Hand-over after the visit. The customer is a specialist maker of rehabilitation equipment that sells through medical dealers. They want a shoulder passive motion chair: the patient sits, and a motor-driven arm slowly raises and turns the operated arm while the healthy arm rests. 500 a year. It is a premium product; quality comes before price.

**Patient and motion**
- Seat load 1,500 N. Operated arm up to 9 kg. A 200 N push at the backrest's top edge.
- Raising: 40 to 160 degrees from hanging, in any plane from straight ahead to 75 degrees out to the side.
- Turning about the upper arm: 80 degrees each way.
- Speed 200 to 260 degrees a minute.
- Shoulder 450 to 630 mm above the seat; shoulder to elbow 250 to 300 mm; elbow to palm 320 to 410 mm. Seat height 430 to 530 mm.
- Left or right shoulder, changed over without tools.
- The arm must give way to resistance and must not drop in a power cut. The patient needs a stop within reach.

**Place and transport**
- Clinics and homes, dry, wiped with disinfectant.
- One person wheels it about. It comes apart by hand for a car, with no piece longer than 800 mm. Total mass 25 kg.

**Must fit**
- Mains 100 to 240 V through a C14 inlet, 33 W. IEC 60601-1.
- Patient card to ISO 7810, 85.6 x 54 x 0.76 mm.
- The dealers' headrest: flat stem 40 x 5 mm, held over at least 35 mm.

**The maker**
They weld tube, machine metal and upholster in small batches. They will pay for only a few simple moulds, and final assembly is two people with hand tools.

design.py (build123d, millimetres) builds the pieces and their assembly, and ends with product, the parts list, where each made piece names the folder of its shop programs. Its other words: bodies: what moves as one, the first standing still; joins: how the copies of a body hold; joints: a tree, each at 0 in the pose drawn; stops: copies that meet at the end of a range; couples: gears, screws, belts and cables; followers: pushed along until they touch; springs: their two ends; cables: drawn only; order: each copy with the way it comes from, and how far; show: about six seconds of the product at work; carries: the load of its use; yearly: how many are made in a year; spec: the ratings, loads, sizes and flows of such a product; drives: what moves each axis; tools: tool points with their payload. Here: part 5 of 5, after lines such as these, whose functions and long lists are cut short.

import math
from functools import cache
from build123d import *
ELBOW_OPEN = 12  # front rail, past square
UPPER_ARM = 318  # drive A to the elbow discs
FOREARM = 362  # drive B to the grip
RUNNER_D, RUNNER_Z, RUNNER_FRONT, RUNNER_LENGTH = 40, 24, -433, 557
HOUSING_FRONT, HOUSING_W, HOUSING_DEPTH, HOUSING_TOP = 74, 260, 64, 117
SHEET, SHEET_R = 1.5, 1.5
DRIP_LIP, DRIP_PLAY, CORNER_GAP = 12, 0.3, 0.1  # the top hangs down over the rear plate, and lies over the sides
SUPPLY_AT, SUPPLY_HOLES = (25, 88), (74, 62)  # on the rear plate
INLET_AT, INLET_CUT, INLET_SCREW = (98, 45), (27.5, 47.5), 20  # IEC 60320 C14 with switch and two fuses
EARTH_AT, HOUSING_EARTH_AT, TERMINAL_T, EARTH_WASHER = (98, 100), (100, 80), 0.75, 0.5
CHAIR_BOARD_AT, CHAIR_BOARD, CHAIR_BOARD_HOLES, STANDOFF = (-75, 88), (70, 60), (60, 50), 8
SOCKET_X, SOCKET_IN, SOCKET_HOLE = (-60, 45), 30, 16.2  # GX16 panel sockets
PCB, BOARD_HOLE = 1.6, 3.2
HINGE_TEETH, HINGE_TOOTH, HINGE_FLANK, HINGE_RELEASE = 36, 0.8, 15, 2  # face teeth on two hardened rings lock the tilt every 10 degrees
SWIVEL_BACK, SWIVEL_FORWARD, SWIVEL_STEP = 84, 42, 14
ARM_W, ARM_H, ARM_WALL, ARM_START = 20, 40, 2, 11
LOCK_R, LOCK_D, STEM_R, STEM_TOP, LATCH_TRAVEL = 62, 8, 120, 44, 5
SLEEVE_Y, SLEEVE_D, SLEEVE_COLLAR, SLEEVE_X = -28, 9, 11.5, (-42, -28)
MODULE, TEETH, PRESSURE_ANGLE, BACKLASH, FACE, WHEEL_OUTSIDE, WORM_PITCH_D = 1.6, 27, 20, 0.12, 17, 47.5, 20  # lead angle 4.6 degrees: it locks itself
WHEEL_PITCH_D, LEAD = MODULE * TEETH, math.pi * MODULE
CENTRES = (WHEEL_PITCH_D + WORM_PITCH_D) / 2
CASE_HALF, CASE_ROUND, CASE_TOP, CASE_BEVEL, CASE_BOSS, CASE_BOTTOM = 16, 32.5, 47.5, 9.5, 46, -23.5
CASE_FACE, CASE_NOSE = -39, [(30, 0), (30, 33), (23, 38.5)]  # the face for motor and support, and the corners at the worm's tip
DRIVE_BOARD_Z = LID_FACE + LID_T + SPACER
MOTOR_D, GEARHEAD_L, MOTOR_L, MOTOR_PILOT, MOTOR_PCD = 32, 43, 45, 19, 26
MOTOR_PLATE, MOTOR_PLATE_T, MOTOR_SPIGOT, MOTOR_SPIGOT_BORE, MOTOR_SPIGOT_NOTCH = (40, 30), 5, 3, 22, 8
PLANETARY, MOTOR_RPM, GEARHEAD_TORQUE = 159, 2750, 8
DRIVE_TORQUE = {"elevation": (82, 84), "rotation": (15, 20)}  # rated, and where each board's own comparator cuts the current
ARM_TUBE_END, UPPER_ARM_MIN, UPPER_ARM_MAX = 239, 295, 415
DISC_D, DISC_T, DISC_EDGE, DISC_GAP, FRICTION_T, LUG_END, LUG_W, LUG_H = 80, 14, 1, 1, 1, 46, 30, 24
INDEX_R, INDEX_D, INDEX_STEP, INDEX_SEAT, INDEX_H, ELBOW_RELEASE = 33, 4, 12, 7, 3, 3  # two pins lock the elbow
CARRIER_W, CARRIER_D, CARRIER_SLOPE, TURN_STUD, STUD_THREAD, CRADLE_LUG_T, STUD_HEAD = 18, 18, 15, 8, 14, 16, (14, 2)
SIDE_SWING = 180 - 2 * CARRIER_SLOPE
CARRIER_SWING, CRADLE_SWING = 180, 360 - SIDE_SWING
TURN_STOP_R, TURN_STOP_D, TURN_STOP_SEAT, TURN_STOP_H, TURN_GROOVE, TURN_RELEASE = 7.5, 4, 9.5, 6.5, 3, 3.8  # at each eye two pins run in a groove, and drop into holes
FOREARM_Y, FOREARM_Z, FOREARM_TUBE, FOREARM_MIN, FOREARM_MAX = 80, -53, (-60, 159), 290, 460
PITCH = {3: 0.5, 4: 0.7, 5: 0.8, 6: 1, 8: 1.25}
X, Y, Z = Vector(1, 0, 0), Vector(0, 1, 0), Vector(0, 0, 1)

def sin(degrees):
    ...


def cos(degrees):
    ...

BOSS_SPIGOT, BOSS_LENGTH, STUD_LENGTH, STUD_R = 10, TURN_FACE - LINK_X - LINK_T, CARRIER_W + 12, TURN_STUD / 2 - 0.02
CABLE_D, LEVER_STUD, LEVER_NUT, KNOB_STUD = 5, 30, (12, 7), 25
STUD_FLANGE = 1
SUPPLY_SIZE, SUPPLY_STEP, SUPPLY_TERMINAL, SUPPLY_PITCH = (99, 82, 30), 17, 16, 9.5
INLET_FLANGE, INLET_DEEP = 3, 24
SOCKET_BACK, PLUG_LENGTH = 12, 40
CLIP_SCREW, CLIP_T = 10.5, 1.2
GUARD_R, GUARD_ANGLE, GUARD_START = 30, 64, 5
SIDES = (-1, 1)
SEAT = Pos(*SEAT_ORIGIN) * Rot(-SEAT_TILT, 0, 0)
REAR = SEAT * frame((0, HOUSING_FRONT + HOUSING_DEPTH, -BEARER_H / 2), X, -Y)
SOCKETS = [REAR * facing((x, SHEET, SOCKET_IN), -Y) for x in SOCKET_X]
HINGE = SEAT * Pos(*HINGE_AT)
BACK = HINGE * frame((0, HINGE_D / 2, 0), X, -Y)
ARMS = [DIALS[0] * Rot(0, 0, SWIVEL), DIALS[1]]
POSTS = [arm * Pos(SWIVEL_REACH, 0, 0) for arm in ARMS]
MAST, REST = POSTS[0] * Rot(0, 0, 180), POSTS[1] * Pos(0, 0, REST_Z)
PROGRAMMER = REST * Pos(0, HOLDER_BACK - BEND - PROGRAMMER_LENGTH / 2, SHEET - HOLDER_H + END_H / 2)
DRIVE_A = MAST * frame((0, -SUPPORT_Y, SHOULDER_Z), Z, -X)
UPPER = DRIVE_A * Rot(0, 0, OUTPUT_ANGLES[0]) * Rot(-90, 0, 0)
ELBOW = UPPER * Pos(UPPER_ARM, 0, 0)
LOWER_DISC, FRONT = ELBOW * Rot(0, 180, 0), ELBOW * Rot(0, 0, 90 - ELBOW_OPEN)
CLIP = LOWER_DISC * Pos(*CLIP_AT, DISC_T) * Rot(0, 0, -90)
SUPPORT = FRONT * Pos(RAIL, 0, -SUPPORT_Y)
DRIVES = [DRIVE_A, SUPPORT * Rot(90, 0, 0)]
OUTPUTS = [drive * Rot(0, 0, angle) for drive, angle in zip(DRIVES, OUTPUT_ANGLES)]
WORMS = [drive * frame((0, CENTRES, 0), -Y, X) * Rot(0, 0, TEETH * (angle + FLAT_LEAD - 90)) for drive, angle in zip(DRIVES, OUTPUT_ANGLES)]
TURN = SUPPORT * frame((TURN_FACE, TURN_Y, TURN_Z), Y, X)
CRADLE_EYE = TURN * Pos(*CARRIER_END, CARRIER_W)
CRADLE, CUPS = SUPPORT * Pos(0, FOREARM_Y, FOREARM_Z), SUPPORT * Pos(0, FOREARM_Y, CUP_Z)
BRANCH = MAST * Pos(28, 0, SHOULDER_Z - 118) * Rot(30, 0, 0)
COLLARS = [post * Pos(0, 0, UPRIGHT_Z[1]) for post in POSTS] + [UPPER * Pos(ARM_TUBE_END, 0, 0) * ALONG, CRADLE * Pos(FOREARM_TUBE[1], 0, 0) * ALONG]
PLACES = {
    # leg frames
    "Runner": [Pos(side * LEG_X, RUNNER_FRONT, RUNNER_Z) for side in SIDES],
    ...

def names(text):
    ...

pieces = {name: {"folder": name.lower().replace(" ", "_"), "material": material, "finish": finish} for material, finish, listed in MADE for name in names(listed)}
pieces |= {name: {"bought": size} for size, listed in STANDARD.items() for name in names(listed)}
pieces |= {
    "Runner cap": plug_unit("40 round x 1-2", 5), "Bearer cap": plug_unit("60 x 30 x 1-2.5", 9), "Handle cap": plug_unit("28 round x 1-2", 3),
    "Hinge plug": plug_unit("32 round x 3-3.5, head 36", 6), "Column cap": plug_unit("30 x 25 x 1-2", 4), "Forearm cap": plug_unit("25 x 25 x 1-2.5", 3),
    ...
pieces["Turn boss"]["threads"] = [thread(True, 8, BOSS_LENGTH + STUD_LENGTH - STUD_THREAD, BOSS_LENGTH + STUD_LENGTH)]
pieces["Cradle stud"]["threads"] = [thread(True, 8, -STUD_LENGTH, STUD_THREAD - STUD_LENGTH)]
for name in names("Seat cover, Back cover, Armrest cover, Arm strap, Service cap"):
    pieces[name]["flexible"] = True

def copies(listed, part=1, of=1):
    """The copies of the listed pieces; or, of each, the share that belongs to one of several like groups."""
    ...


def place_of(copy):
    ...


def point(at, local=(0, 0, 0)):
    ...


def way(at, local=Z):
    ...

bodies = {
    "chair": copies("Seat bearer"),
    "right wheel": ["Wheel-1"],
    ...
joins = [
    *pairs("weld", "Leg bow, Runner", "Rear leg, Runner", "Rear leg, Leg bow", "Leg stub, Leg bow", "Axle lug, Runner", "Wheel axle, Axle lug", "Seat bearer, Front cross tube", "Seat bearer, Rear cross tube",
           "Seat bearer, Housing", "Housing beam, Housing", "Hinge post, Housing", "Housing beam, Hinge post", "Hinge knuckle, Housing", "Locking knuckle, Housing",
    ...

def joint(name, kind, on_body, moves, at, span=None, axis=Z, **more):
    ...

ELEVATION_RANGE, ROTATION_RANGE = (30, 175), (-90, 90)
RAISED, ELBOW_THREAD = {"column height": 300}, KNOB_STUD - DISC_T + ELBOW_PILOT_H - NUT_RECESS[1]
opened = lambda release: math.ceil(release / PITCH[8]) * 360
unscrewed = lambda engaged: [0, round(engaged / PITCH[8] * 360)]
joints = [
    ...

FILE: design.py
    joint("worm A", "hinge", "column", "worm A", WORMS[0]),
    joint("upper arm length", "slide", "upper arm", "elbow", COLLARS[2], [UPPER_ARM_MIN - UPPER_ARM, UPPER_ARM_MAX - UPPER_ARM], holds_by=["Tube collar-1", "Upper arm slide-1"]),
    joint("elbow knob", "screw", "elbow", "elbow knob", ELBOW, unscrewed(ELBOW_THREAD + 1), pitch=PITCH[8], comes_out=True),
    joint("elbow angle", "turn-slide", "elbow", "front rail", ELBOW, {"slide": [0, KNOB_STUD + LUG_H / 2], "turn": [ELBOW_OPEN - 180, ELBOW_OPEN]},
          after={"elbow knob": opened(ELBOW_RELEASE)}, comes_out=True, holds_by=["Index pin-1", "Upper disc-1"]),
    joint("rotation", "hinge", "front rail", "rotation arm", OUTPUTS[1], list(ROTATION_RANGE)),
    joint("worm B", "hinge", "front rail", "worm B", WORMS[1]),
    joint("turn knob", "screw", "rotation arm", "turn knob", TURN, unscrewed(STUD_LENGTH - CARRIER_W + 1), pitch=PITCH[8], comes_out=True),
    joint("forearm turn", "turn-slide", "rotation arm", "carrier", TURN, {"slide": [0, TURN_RELEASE], "turn": [-CARRIER_SWING, 0]},
          after={"turn knob": opened(TURN_RELEASE), "forearm turn.slide": TURN_RELEASE, **RAISED}, holds_by=["Turn stop pin-1", "Carrier bar-1"]),
    joint("cradle nut", "screw", "forearm", "cradle nut", CRADLE_EYE, unscrewed(STUD_LENGTH - CARRIER_W + 1), -Z, pitch=PITCH[8], comes_out=True),
    joint("cradle turn", "turn-slide", "carrier", "forearm", CRADLE_EYE, {"slide": [0, TURN_RELEASE], "turn": [-CRADLE_SWING, 0]},
          after={"turn knob": opened(TURN_RELEASE), "forearm turn.slide": TURN_RELEASE, "forearm turn.turn": -SIDE_SWING, "cradle nut": opened(TURN_RELEASE), "cradle turn.slide": TURN_RELEASE, **RAISED},
          holds_by=["Turn stop pin-3", "Carrier bar-1"]),
    joint("forearm length", "slide", "forearm", "hand", COLLARS[3], [FOREARM_MIN - FOREARM, FOREARM_MAX - FOREARM], holds_by=["Tube collar-2", "Forearm slide-1"]),
]
RANGES = {entry["name"]: entry.get("range") for entry in joints}
RANGES |= {f"{name}.turn": span["turn"] for name, span in RANGES.items() if isinstance(span, dict)}
stops = [{"joint": name, "at": RANGES[name][end], "between": names(between)} for name, end, between in (
    ("backrest tilt.turn", 0, "Back bar-2, Housing-1"), ("backrest tilt.turn", 1, "Back cover-1, Seat cover-1"),
    ("drive swivel", 0, "Swivel stop pin-1, Swivel plate-1"), ("drive swivel", 1, "Swivel stop pin-1, Swivel plate-1"),
    ("rest swivel", 0, "Swivel stop pin-2, Swivel plate-2"), ("rest swivel", 1, "Swivel stop pin-2, Swivel plate-2"),
    ("drive latch", 0, "Latch bar-1, Swivel arm-1"), ("drive latch", 1, "Latch stem-1, Swivel arm-1"),
    ("rest latch", 0, "Latch bar-2, Swivel arm-2"), ("rest latch", 1, "Latch stem-2, Swivel arm-2"),
    ("armrest height", 0, "Armrest plate-1, Column collar-2"), ("column height", 0, "Column stop nut-1, Column collar-1"),
    ("upper arm length", 0, "Upper arm slide-1, Slide stop screw-1"), ("upper arm length", 1, "Upper arm slide-1, Slide stop screw-1"),
    ("elbow angle.turn", 0, "Elbow stop pin-1, Upper disc-1"), ("elbow angle.turn", 1, "Elbow stop pin-1, Upper disc-1"),
    ("forearm turn.turn", 0, "Turn stop pin-2, Carrier bar-1"), ("forearm turn.turn", 1, "Turn stop pin-1, Carrier bar-1"),
    ("cradle turn.turn", 0, "Turn stop pin-3, Carrier bar-1"), ("cradle turn.turn", 1, "Turn stop pin-4, Carrier bar-1"),
    ("forearm length", 0, "Forearm slide-1, Slide stop screw-2"), ("forearm length", 1, "Forearm slide-1, Slide stop screw-2"))]


# ---------------------------------------------------------------- order of assembly: ways are in the coordinates of what is put
def put(listed, local=Z, travel=40, part=1, of=1, **more):
    """One step for the copies that come the same way. A number after a name picks that copy."""
    steps = {}
    for name in names(listed):
        for copy in copies(name, part, of) if name in PLACES else [name]:
            steps.setdefault(tuple(round(v, 4) for v in way(place_of(copy), local)), []).append(copy)
    return [{"put": batch, "from": way(place_of(batch[0]), local), "travel": travel, **more} for batch in steps.values()]


def group(name, place, local, travel, *steps, **more):
    return [{"group": name, "steps": [step for some in steps for step in some]}, {"put": ["@" + name], "from": way(place, local), "travel": travel, **more}]


def route(at, *moves):
    return [[round(move.length * v, 3) for v in way(at, move)] for move in moves]


def in_turn(listed, local=Z, travel=40, part=1, of=1):
    """Pieces that come the same way, one after the other."""
    return [step for name in names(listed) for step in put(name, local, travel, part, of)]


def leg_frame(k):
    half = dict(part=k, of=2)
    return group(f"leg frame {k}", SEAT, X * SIDES[k - 1], 170, put("Runner", **half), put("Leg bow", **half), put("Rear leg", Y, **half), put("Leg stub", X, **half),
                 put("Axle lug", Y, RUNNER_D + 10, **half), put("Wheel axle", **half), put("Glide", -Z, **half), put(f"Runner cap-{2 * k - 1}"),
                 [{"put": [f"Runner cap-{2 * k}"], "path": route(Location(), Y * 13, -Z * 45)}], in_turn("Wheel, Wheel washer, Wheel screw", **half))


def collar_screws(k):
    return in_turn("Collar screw, Collar nut, Cam lever, Lever nut", part=k, of=4)


def swivel(k):
    half = dict(part=k, of=2)
    return [*group(f"swivel arm {k}", ARMS[k - 1], X, 100, put("Swivel hub", **half), in_turn("Swivel arm, Upright", X, **half),
                   [{"put": [copy], "path": route(place_of(copy), -Z * 3) + route(POSTS[k - 1], Z * 60)} for copy in copies("Guide pad", k, 2)],
                   in_turn("Swivel bush, Guide screw, Column collar", **half), collar_screws(k)),
            *put("Pivot pin", Z, 60, **half), *put("Pivot circlip", -Z, 10, **half), *put("Swivel stop pin", -Z, 50, **half), *put("Lock pin", Z, 60, **half),
            *put("Latch stem", Z, 50, **half), {"put": [f"Latch bar-{k}"], "path": route(ARMS[k - 1], X * 12, Y * 40)}, *in_turn("Latch screw, Latch spring, Latch knob", **half)]


def drive(k):
    """On the bench: the bare case is slipped onto its support and pinned, and only then filled."""
    half, at, worm = dict(part=k, of=2), DRIVES[k - 1], WORMS[k - 1]
    rings = lambda kind, number: f"{kind} bearing outer-{number}, {kind} bearing inner-{number}"
    return [
        *put("Gear case", X, 20, **half), *put("Case pin", -Z, 35, **half), *put(rings("Output", 2 * k - 1), Z, 45), *put(rings("Tip", k), -Z, 65),
        *group(f"wheel shaft {k}", at, Z, 60, in_turn("Output shaft, Wheel key, Worm wheel", **half), put(rings("Output", 2 * k), Z, 20)),
        *in_turn("Output shim, Gear lid, Lid screw", Z, 25, **half),
        *group(f"worm shaft {k}", worm, -Z, 65, put("Worm", **half), put(rings("Worm", k), -Z, 20), in_turn("Worm washer, Worm circlip", -Z, 10, **half), lead=LEAD, at=point(worm)),
        *in_turn("Worm shim, Bore ring", -Z, 10, **half),
        *group(f"motor {k}", worm, -Z, 20, put(f"Gearmotor-{k}, Gearmotor shaft-{k}"), in_turn("Motor plate, Motor screw", **half)), *in_turn("Motor plate screw, Board spacer", Z, 15, **half),
        *group(f"board {k}", at, Z, 15, put("Drive board", **half), put(f"Angle sensor-{k}, Angle sensor rotor-{k}")), *put("Drive board screw", Z, 15, **half),
        *put("Inner cover", -Z, 60, **half), *put("Cover mount screw", Z, 25, **half),
        {"put": [f"Cable sleeve-{k}"], "from": way(at), "travel": 30}, *in_turn("Outer cover, Cover screw, Service cap", Z, 55, **half)]


order = [
    *in_turn("Front cross tube, Rear cross tube, Seat bearer, Housing"), *put("Hinge post", -Y, 180), {"put": ["Housing beam-1"], "path": route(SEAT, -Z * DRIP_LIP, Y * 70)}, *put("Earth stud-2", Z, 70),
    {"put": copies("Hinge knuckle"), "from": way(SEAT), "travel": 20}, *put("Locking knuckle", -Z, 50), *put("Lock ring-2", Z, 20), *in_turn("Dial, Swivel plate", X), *in_turn("Bearer cap, Frame nut"),
    *leg_frame(1), *leg_frame(2), *[{"put": copies("Leg pin, Pin ring", k, 2), "from": way(SEAT, Y), "travel": 45} for k in (1, 2)], *swivel(1), *swivel(2),
    *put("Buffer", -Z), *in_turn("Buffer screw, Chain eye"),
    *[{"put": [copy], "in_place": "opened"} for copy in copies("Key ring, Chain")],
    *in_turn("Earth terminal-3, Earth washer-2, Earth nut-2", Z, 70),
    *group("electrics", REAR, -Z, 70, in_turn("Rear plate, Earth stud-1"), put("Standoff", -Z),
           in_turn("Mains inlet, Inlet screw, Inlet nut, Power supply, Supply screw, Earth terminal-1, Earth terminal-2, Earth washer-1, Earth nut-1, Chair board, Chair board screw"),
           put("Socket, Drive socket", -Z, 28), put("Socket nut", Z, 15), path=route(REAR, -Y * DRIP_LIP, -Z * 70)), *put("Rear plate screw", Z, 15),
    *group("seat", SEAT, Z, 30, put("Seat board"), put("Tee nut", part=1, of=2), in_turn("Seat foam, Seat cover", Z, 60)), *put("Seat screw", Z, 75),
    *group("backrest", HINGE, Z, 40, put("Hinge tube"), put("Back bar"), [{"put": ["Handle-1"], "from": way(HINGE, Y), "travel": 20}], in_turn("Lock ring-1, Handle cap"),
           group("back pad", BACK, Z, 30, put("Back board"), put("Tee nut", part=2, of=2), put("Headrest tee nut"), in_turn("Back foam, Back cover", Z, 60)), put("Back screw"),
           group("headrest socket", BACK, -Z, 40, in_turn("Headrest socket, Headrest nut")), put("Headrest screw"), put("Back panel", -Z), in_turn("Panel screw, Headrest knob"),
           path=route(HINGE, -X * HINGE_RELEASE, Z * 40)),
    *put("Hinge axle", -Z, 270), *put("Hinge pin", -Z), *in_turn("Hinge plug, Hinge cap"), *put("Thrust bearing, Thrust bearing washer"), *put("Backrest wing screw"),
    *group("armrest", REST, Z, 260, in_turn("Armrest post, Armrest plate, Column cap-2"), group("armrest pad", REST, Z, 20, in_turn("Armrest board, Armrest foam, Armrest cover")),
           put("Programmer holder", -Z), put("Armrest plate screw, Armrest screw")),
    *group("programmer", PROGRAMMER, -Y, 170, put("Programmer case"), put("Display window"), put("Keymat", -Y, 140), put("Programmer board", Y, 160),
           in_turn("Cable cap, Card cap, Cap screw, Bend guard")),
    *group("column", MAST, Z, 480, put("Column"), put("Column cap-1"), in_turn("Column stop nut, Column stop screw"),
           group("drive A", MAST, Z, 120, put("Column adapter"), drive(1)), put("Adapter pin", -Z)),
    {"put": ["Cable branch-1"], "in_place": "threaded"},  # it is moulded on the cable, and is laid with it
    *put("Lever spacer-1", -Z), *group("lift arm", OUTPUTS[0], -Z, 70, in_turn("Lift lever, Upper arm tube")), *in_turn("Lever washer, Lever screw", part=1, of=2),
    *group("elbow", UPPER, X, 150, put("Lower disc"), put("Upper arm slide", -Z), put("Tube collar-1", -Z, 160), put("Arm guide plug", -Z), put("Plug pin-1", -Z),
           put("Elbow stop pin, Index pin", -Z), in_turn("Friction ring, Cable clip, Clip screw")), *put("Slide stop screw-1"), *collar_screws(3),
    *group("front rail", ELBOW, Z, 30, put("Upper disc"), put("Front rail"), drive(2), in_turn("Elbow knob, Elbow nut")),
    *put("Lever spacer-2", -Z), *group("rotation arm", OUTPUTS[1], -Z, 70, in_turn("Rotation lever, Drop link, Turn boss"), put("Turn stop pin", part=1, of=2)),
    *in_turn("Lever washer, Lever screw", part=2, of=2), *in_turn("Carrier bar, Turn knob"),
    *group("cradle", TURN, Z, 35, put("Forearm tube"), put("Cradle lug", -Y), put("Cradle stud", Z, 50), put("Turn stop pin", part=2, of=2), in_turn("Cup rail, Forearm cap"),
           group("hand", CRADLE, X, 160, in_turn("Forearm slide, Slide end plate"), in_turn("Grip rod-1, Grip rod-2", X), put("Rod pin", -Z), put("Grip", X), put("Grip pin"),
                 put("Tube collar-2", -Z, 180), put("Guide plug", -Z), put("Plug pin-2", -Z)),
           put("Slide stop screw-2"), collar_screws(4), put("Cup washer", Z, 20), in_turn("Elbow cup, Elbow pad, Forearm cup, Forearm pad, Cup screw", Z, 20),
           path=route(SUPPORT, X * 35, Y * 50, Z * 160)),
    *put("Cradle nut"), {"group": "cuff", "steps": [*put("Strap loop"), {"put": ["Arm strap-1"], "in_place": "threaded"}, *put("Hook tape", X, 55)]}, {"put": ["@cuff"], "in_place": "threaded"},
    *put("Plug, Drive plug", Z, 20),
]


# ---------------------------------------------------------------- cables
def run(body, at, *places):
    """Points of a cable on one body, each (x, y, z) or with the way that it runs there."""
    return [[body, point(at, spot[:3]), way(at, spot[3]) if len(spot) > 3 else None] for spot in places]


def coil(body, at, pitch, *middle, radius=7.5):
    """A coiled length, wound about a line through the given points."""
    line = Spline(*middle)
    count, across, found = round(line.length / pitch) * 4, X, []
    for k in range(count + 1):
        along = line % (k / count)
        across = (across - along * across.dot(along)).normalized()
        out = across * cos(90 * k) + along.cross(across) * sin(90 * k)
        found += run(body, at, (*(line @ (k / count) + out * radius), along.cross(out) * 2 * math.pi * radius + along * pitch))
    return found


def cable(d, finish, *runs):
    through = [spot for some in runs for spot in some]
    for k, spot in enumerate(through):
        spot[2] = spot[2] or [round(v, 4) for v in (Vector(through[min(k + 1, len(through) - 1)][1]) - Vector(through[max(k - 1, 0)][1])).normalized()]
    return {"d": d, "finish": finish, "through": through}


def wire(finish, *places):
    return cable(2, finish + " plastic", run("chair", REAR, *places))


def bus_lead(body, at, finish, aside, pin):
    """One twisted pair of the drive cable, from the sleeve round the gear case to the board."""
    plug = (DRIVE_PLUGS["bus"][0] + pin, DRIVE_PLUGS["bus"][1], DRIVE_TOP + 2.5, Y)
    return cable(2, finish, run(body, at, (SLEEVE_X[1], SLEEVE_Y + aside / 2, 0, X), (-22.5, aside - 29, 8, Z), (-19.5, aside - 30, 19), (pin - 10, aside - 31, DRIVE_TOP + 2), plug))


def motor_lead(body, at, finish, turned, pin):
    """From the motor's end along its side to the board; turned is its angle round the motor."""
    beside = lambda x, radius, angle, *along: (x, CENTRES + radius * cos(angle + turned), radius * sin(angle + turned), *along)
    plug = (DRIVE_PLUGS["motor"][0], DRIVE_PLUGS["motor"][1] + pin, DRIVE_TOP + 2.5, X)
    end = CASE_FACE - MOTOR_PLATE_T - GEARHEAD_L - MOTOR_L
    return cable(2, finish, run(body, at, beside(end, 12 - turned / 3, 228, -X), beside(end - 6.5, 12.4 - turned / 3, 194), beside(end - 5, 15.8 - turned / 6, 162), beside(end + 6, 18, 136, X),
                                beside(-60, 18, 136, X), (CASE_FACE - 7, 20 + pin / 2.5, CASE_HALF + 1.1), (CASE_FACE + 3, 15 + pin, 21), plug))


def terminal(k, along):
    """The supply's terminals: live, neutral, earth, minus, plus."""
    return (SUPPLY_AT[0] + SUPPLY_SIZE[0] / 2 - 6, SUPPLY_AT[1] + (k - 2) * SUPPLY_PITCH, SHEET + SUPPLY_TERMINAL + 1, along)


def inlet_tab(x):
    return (INLET_AT[0] + x, INLET_AT[1] + 14, INLET_DEEP + 8, Z)


CREAM, BOARD_TOP, DRIVE_TOP = "#e6e0cc plastic", STANDOFF + PCB, DRIVE_BOARD_Z + PCB
DRIVE_PLUGS = {"bus": (-6, -22), "motor": (-20.5, 2)}
CHAIR_PLUGS = {"supply": (25, 8), "programmer": (16, -17), "drives": (-14, -17)}
CHAIR_PLUG = {name: (CHAIR_BOARD_AT[0] + x, CHAIR_BOARD_AT[1] + y, BOARD_TOP, -Z) for name, (x, y) in CHAIR_PLUGS.items()}
SPLICE = (0, 0, -3)
EARTH_BARREL = (EARTH_AT[0], EARTH_AT[1] - 17, SHEET + STUD_FLANGE + 2.2)
BOND_BARRELS = [(EARTH_AT[0], EARTH_AT[1] + 17, SHEET + STUD_FLANGE + TERMINAL_T + 2.2, Y), (HOUSING_EARTH_AT[0], HOUSING_EARTH_AT[1] + 17, HOUSING_DEPTH - SHEET - STUD_FLANGE - 2.2, -Y)]

# Mains 100 to 240 V, a 1 A fuse in each pole and a two-pole switch in the inlet; its earth goes to the stud welded inside the rear plate, and on to the supply and to the frame's own stud.
# 24 V, 2.2 A from the medical supply to the chair board: 1.6 A fuse, memory chip, and the switch that the enable line holds shut for the motor rail.
# Programmer cable, 6 cores and 6 pins: 24 V, 0 V, bus A and B, enable, memory chip. Display, keys and card reader are on its board.
# The stop key clears a flip-flop that drops the enable line; only the start key sets it again, and the controller cannot.
# Drive cable, 4 cores and 4 pins, so that the plugs cannot be swapped: the 24 V motor rail, 0 V, bus A and B. It forks at the branch to drives A and B.
# Each drive board makes 5 V, 60 mA for its controller, bus, angle sensor and Hall sensors; its bridge feeds the motor by a 3-core lead, beside the 5 cores of the Hall sensors.
# The bridge's own comparator cuts the current at 0.28 A (20 N m), or with the solder jumper of drive A shut at 1.05 A (84 N m). There are no brakes: the worms lock themselves.
cables = [
    cable(CABLE_D, CREAM, run("chair", SOCKETS[1], (0, 0, PLUG_LENGTH, Z)), run("chair", SEAT, (68, 92, -100), (125, 45, -98)),
          coil("chair", SEAT, 9, (165, 5, -88), (215, -50, -80), (255, -88, -78), (280, -120, -88), (309, -160, -85), (328, -200, -55), (343, -260, 15), (346, -328, 104)),
          run("armrest", REST, (12, -380, -110), (5, -420, -66)),
          run("armrest", PLACES["Bend guard"][0], (0, GUARD_R * (cos(GUARD_ANGLE) - 1), GUARD_START + GUARD_R * sin(GUARD_ANGLE), Vector(0, sin(GUARD_ANGLE), -cos(GUARD_ANGLE))),
              (0, 0, GUARD_START, -Z), (0, 0, -32.5, -Z))),
    cable(CABLE_D, CREAM, run("chair", SOCKETS[0], (0, 0, PLUG_LENGTH, Z)), run("chair", SEAT, (-82, 96, -100), (-140, 60, -102), (-215, 5, -88)),
          coil("drive swivel arm", MAST, 9, (62, 58, -45), (52, 50, 25), (14, 42, 105), (-7, 38, 172)), run("drive swivel arm", MAST, (2, 42, 218)),
          run("column", BRANCH, (1.5, 0, -22), (*SPLICE, Z))),
    cable(CABLE_D, CREAM, run("column", BRANCH, (*SPLICE, Z * 3 + X), (3, 0, 7, Z * 4 + X)), run("upper arm", UPPER, (75, 24, -90), (135, 14, -84)), run("elbow", UPPER, (182, 10, -84)),
          coil("elbow", UPPER, 6, (212, 10, -92), (222, 10, -102), (234, 10, -101), (246, 9, -84), (274, 2, -36)),
          run("elbow", CLIP, (-CLIP_SCREW, -6, CABLE_D / 2 + CLIP_T, Y), (-CLIP_SCREW, 6, CABLE_D / 2 + CLIP_T, Y)),
          run("front rail", FRONT, (24, -8, -52), (61, 0, -69), (89, 0, -61), (115, 0, -39)), run("front rail", DRIVES[1], (SLEEVE_X[0] - 2, SLEEVE_Y, 0, X), (SLEEVE_X[1], SLEEVE_Y, 0, X))),
    cable(CABLE_D, CREAM, run("column", BRANCH, (*SPLICE, Z * 3 - X), (-3, 0, 7, Z * 4 - X)),
          run("column", DRIVE_A, (-76, -10, -23), (-59, -18.5, -17.5), (SLEEVE_X[0] + 2, SLEEVE_Y, 0, X), (SLEEVE_X[1], SLEEVE_Y, 0, X))),
    *[bus_lead(body, at, *lead) for body, at in zip(("column", "front rail"), DRIVES) for lead in (("red plastic", 0, -2), ("grey plastic", -2.3, 2))],
    *[motor_lead(body, at, *lead) for body, at in zip(("column", "front rail"), DRIVES) for lead in (("black rubber", 0, 3), ("grey plastic", 8, -3))],
    wire("brown", inlet_tab(-8), (86, 63, 44), (81, 69, 28), terminal(0, -X)),
    wire("blue", inlet_tab(8), (102, 68, 47), (86, 78, 26), terminal(1, -X)),
    wire("green", inlet_tab(0), (106, 66, 50), (114, 74, 30), (104, 72, 8), (*EARTH_BARREL, Y)),
    wire("green", (*EARTH_BARREL, -Y), (90, 74, 8), (86, 84, 18), terminal(2, -X)),
    wire("green", BOND_BARRELS[0], (100, 126, 14, Z), (108, 112, 22), (112, 90, 30), (112, 94, 44), (106, 114, 46), (101, 114, 57), BOND_BARRELS[1]),
    wire("black", terminal(3, X), (84, 97, 30), (62, 96, 42), (-30, 94, 40), (CHAIR_PLUG["supply"][0], CHAIR_PLUG["supply"][1] - 2, BOARD_TOP, -Z)),
    wire("red", terminal(4, X), (84, 106, 30), (62, 103, 42), (-30, 99, 40), (CHAIR_PLUG["supply"][0], CHAIR_PLUG["supply"][1] + 2, BOARD_TOP, -Z)),
    wire("grey", (SOCKET_X[1], SHEET + SOCKET_BACK, SOCKET_IN, Y), (28, 36, 38), (-30, 42, 40), (-56, 62, 30), CHAIR_PLUG["programmer"]),
    wire("grey", (SOCKET_X[0], SHEET + SOCKET_BACK, SOCKET_IN, Y), (-70, 45, 32), (-86, 64, 27), CHAIR_PLUG["drives"]),
]

SPEED = round(MOTOR_RPM * 6 / PLANETARY / TEETH, 1)  # at a worm efficiency of 0.39 the gearing gives 84 N m
product = {
    "name": "Shoulder passive motion chair",
    "yearly": 500,
    "pieces": pieces,
    "bodies": bodies,
    "joins": joins,
    "joints": joints,
    "stops": stops,
    "couples": [{"follows": worm, "drive": axis, "ratio": TEETH, "between": [f"Worm-{k}", f"Worm wheel-{k}"]} for k, worm, axis in ((1, "worm A", "elevation"), (2, "worm B", "rotation"))],
    "followers": [{"joint": "elbow angle.slide", "between": ["Upper disc-1", "Elbow nut-1"], "toward": -1}],
    "springs": [{"copy": f"Latch spring-{k}", "from": [f"{side} swivel arm", point(arm, (STEM_R, 0, ARM_H / 2))], "to": [f"{side} latch", point(arm, (STEM_R, 0, STEM_TOP))]}
                for k, side, arm in zip((1, 2), ("drive", "rest"), ARMS)],
    "drives": [{"joint": axis, "by": [f"Gearmotor-{k}", f"Gearmotor shaft-{k}"], "rated": DRIVE_TORQUE[axis][0], "peak": DRIVE_TORQUE[axis][1], "speed": SPEED, "brake": False}
               for k, axis in ((1, "elevation"), (2, "rotation"))],
    "tools": [{"on": "Forearm cup-1", "at": point(CUPS, (40, 0, 40)), "payload_kg": 9}],  # the patient's arm, between the two cups
    "cables": cables,
    "order": order,
    "carries": [{"on": ["Seat cover-1"], "newtons": 1500}],
    "show": [
        {"move": {"elevation": 55, "rotation": 70}, "seconds": 1.5},
        {"move": {"drive latch": LATCH_TRAVEL, "elbow knob": opened(ELBOW_RELEASE)}, "seconds": 0.4},
        {"move": {"drive swivel": -6 * SWIVEL_STEP, "elbow angle.turn": ELBOW_OPEN, "column height": 160}, "seconds": 1.2},
        {"move": {"drive latch": 0, "elbow knob": 0}, "seconds": 0.4},
        {"move": {"elevation": -35, "rotation": -20}, "seconds": 1.7},
        {"move": {"elevation": 85, "rotation": 85}, "seconds": 2},
    ],
    "spec": {"grams": 25000, "volts": 230, "watts": 33},
}
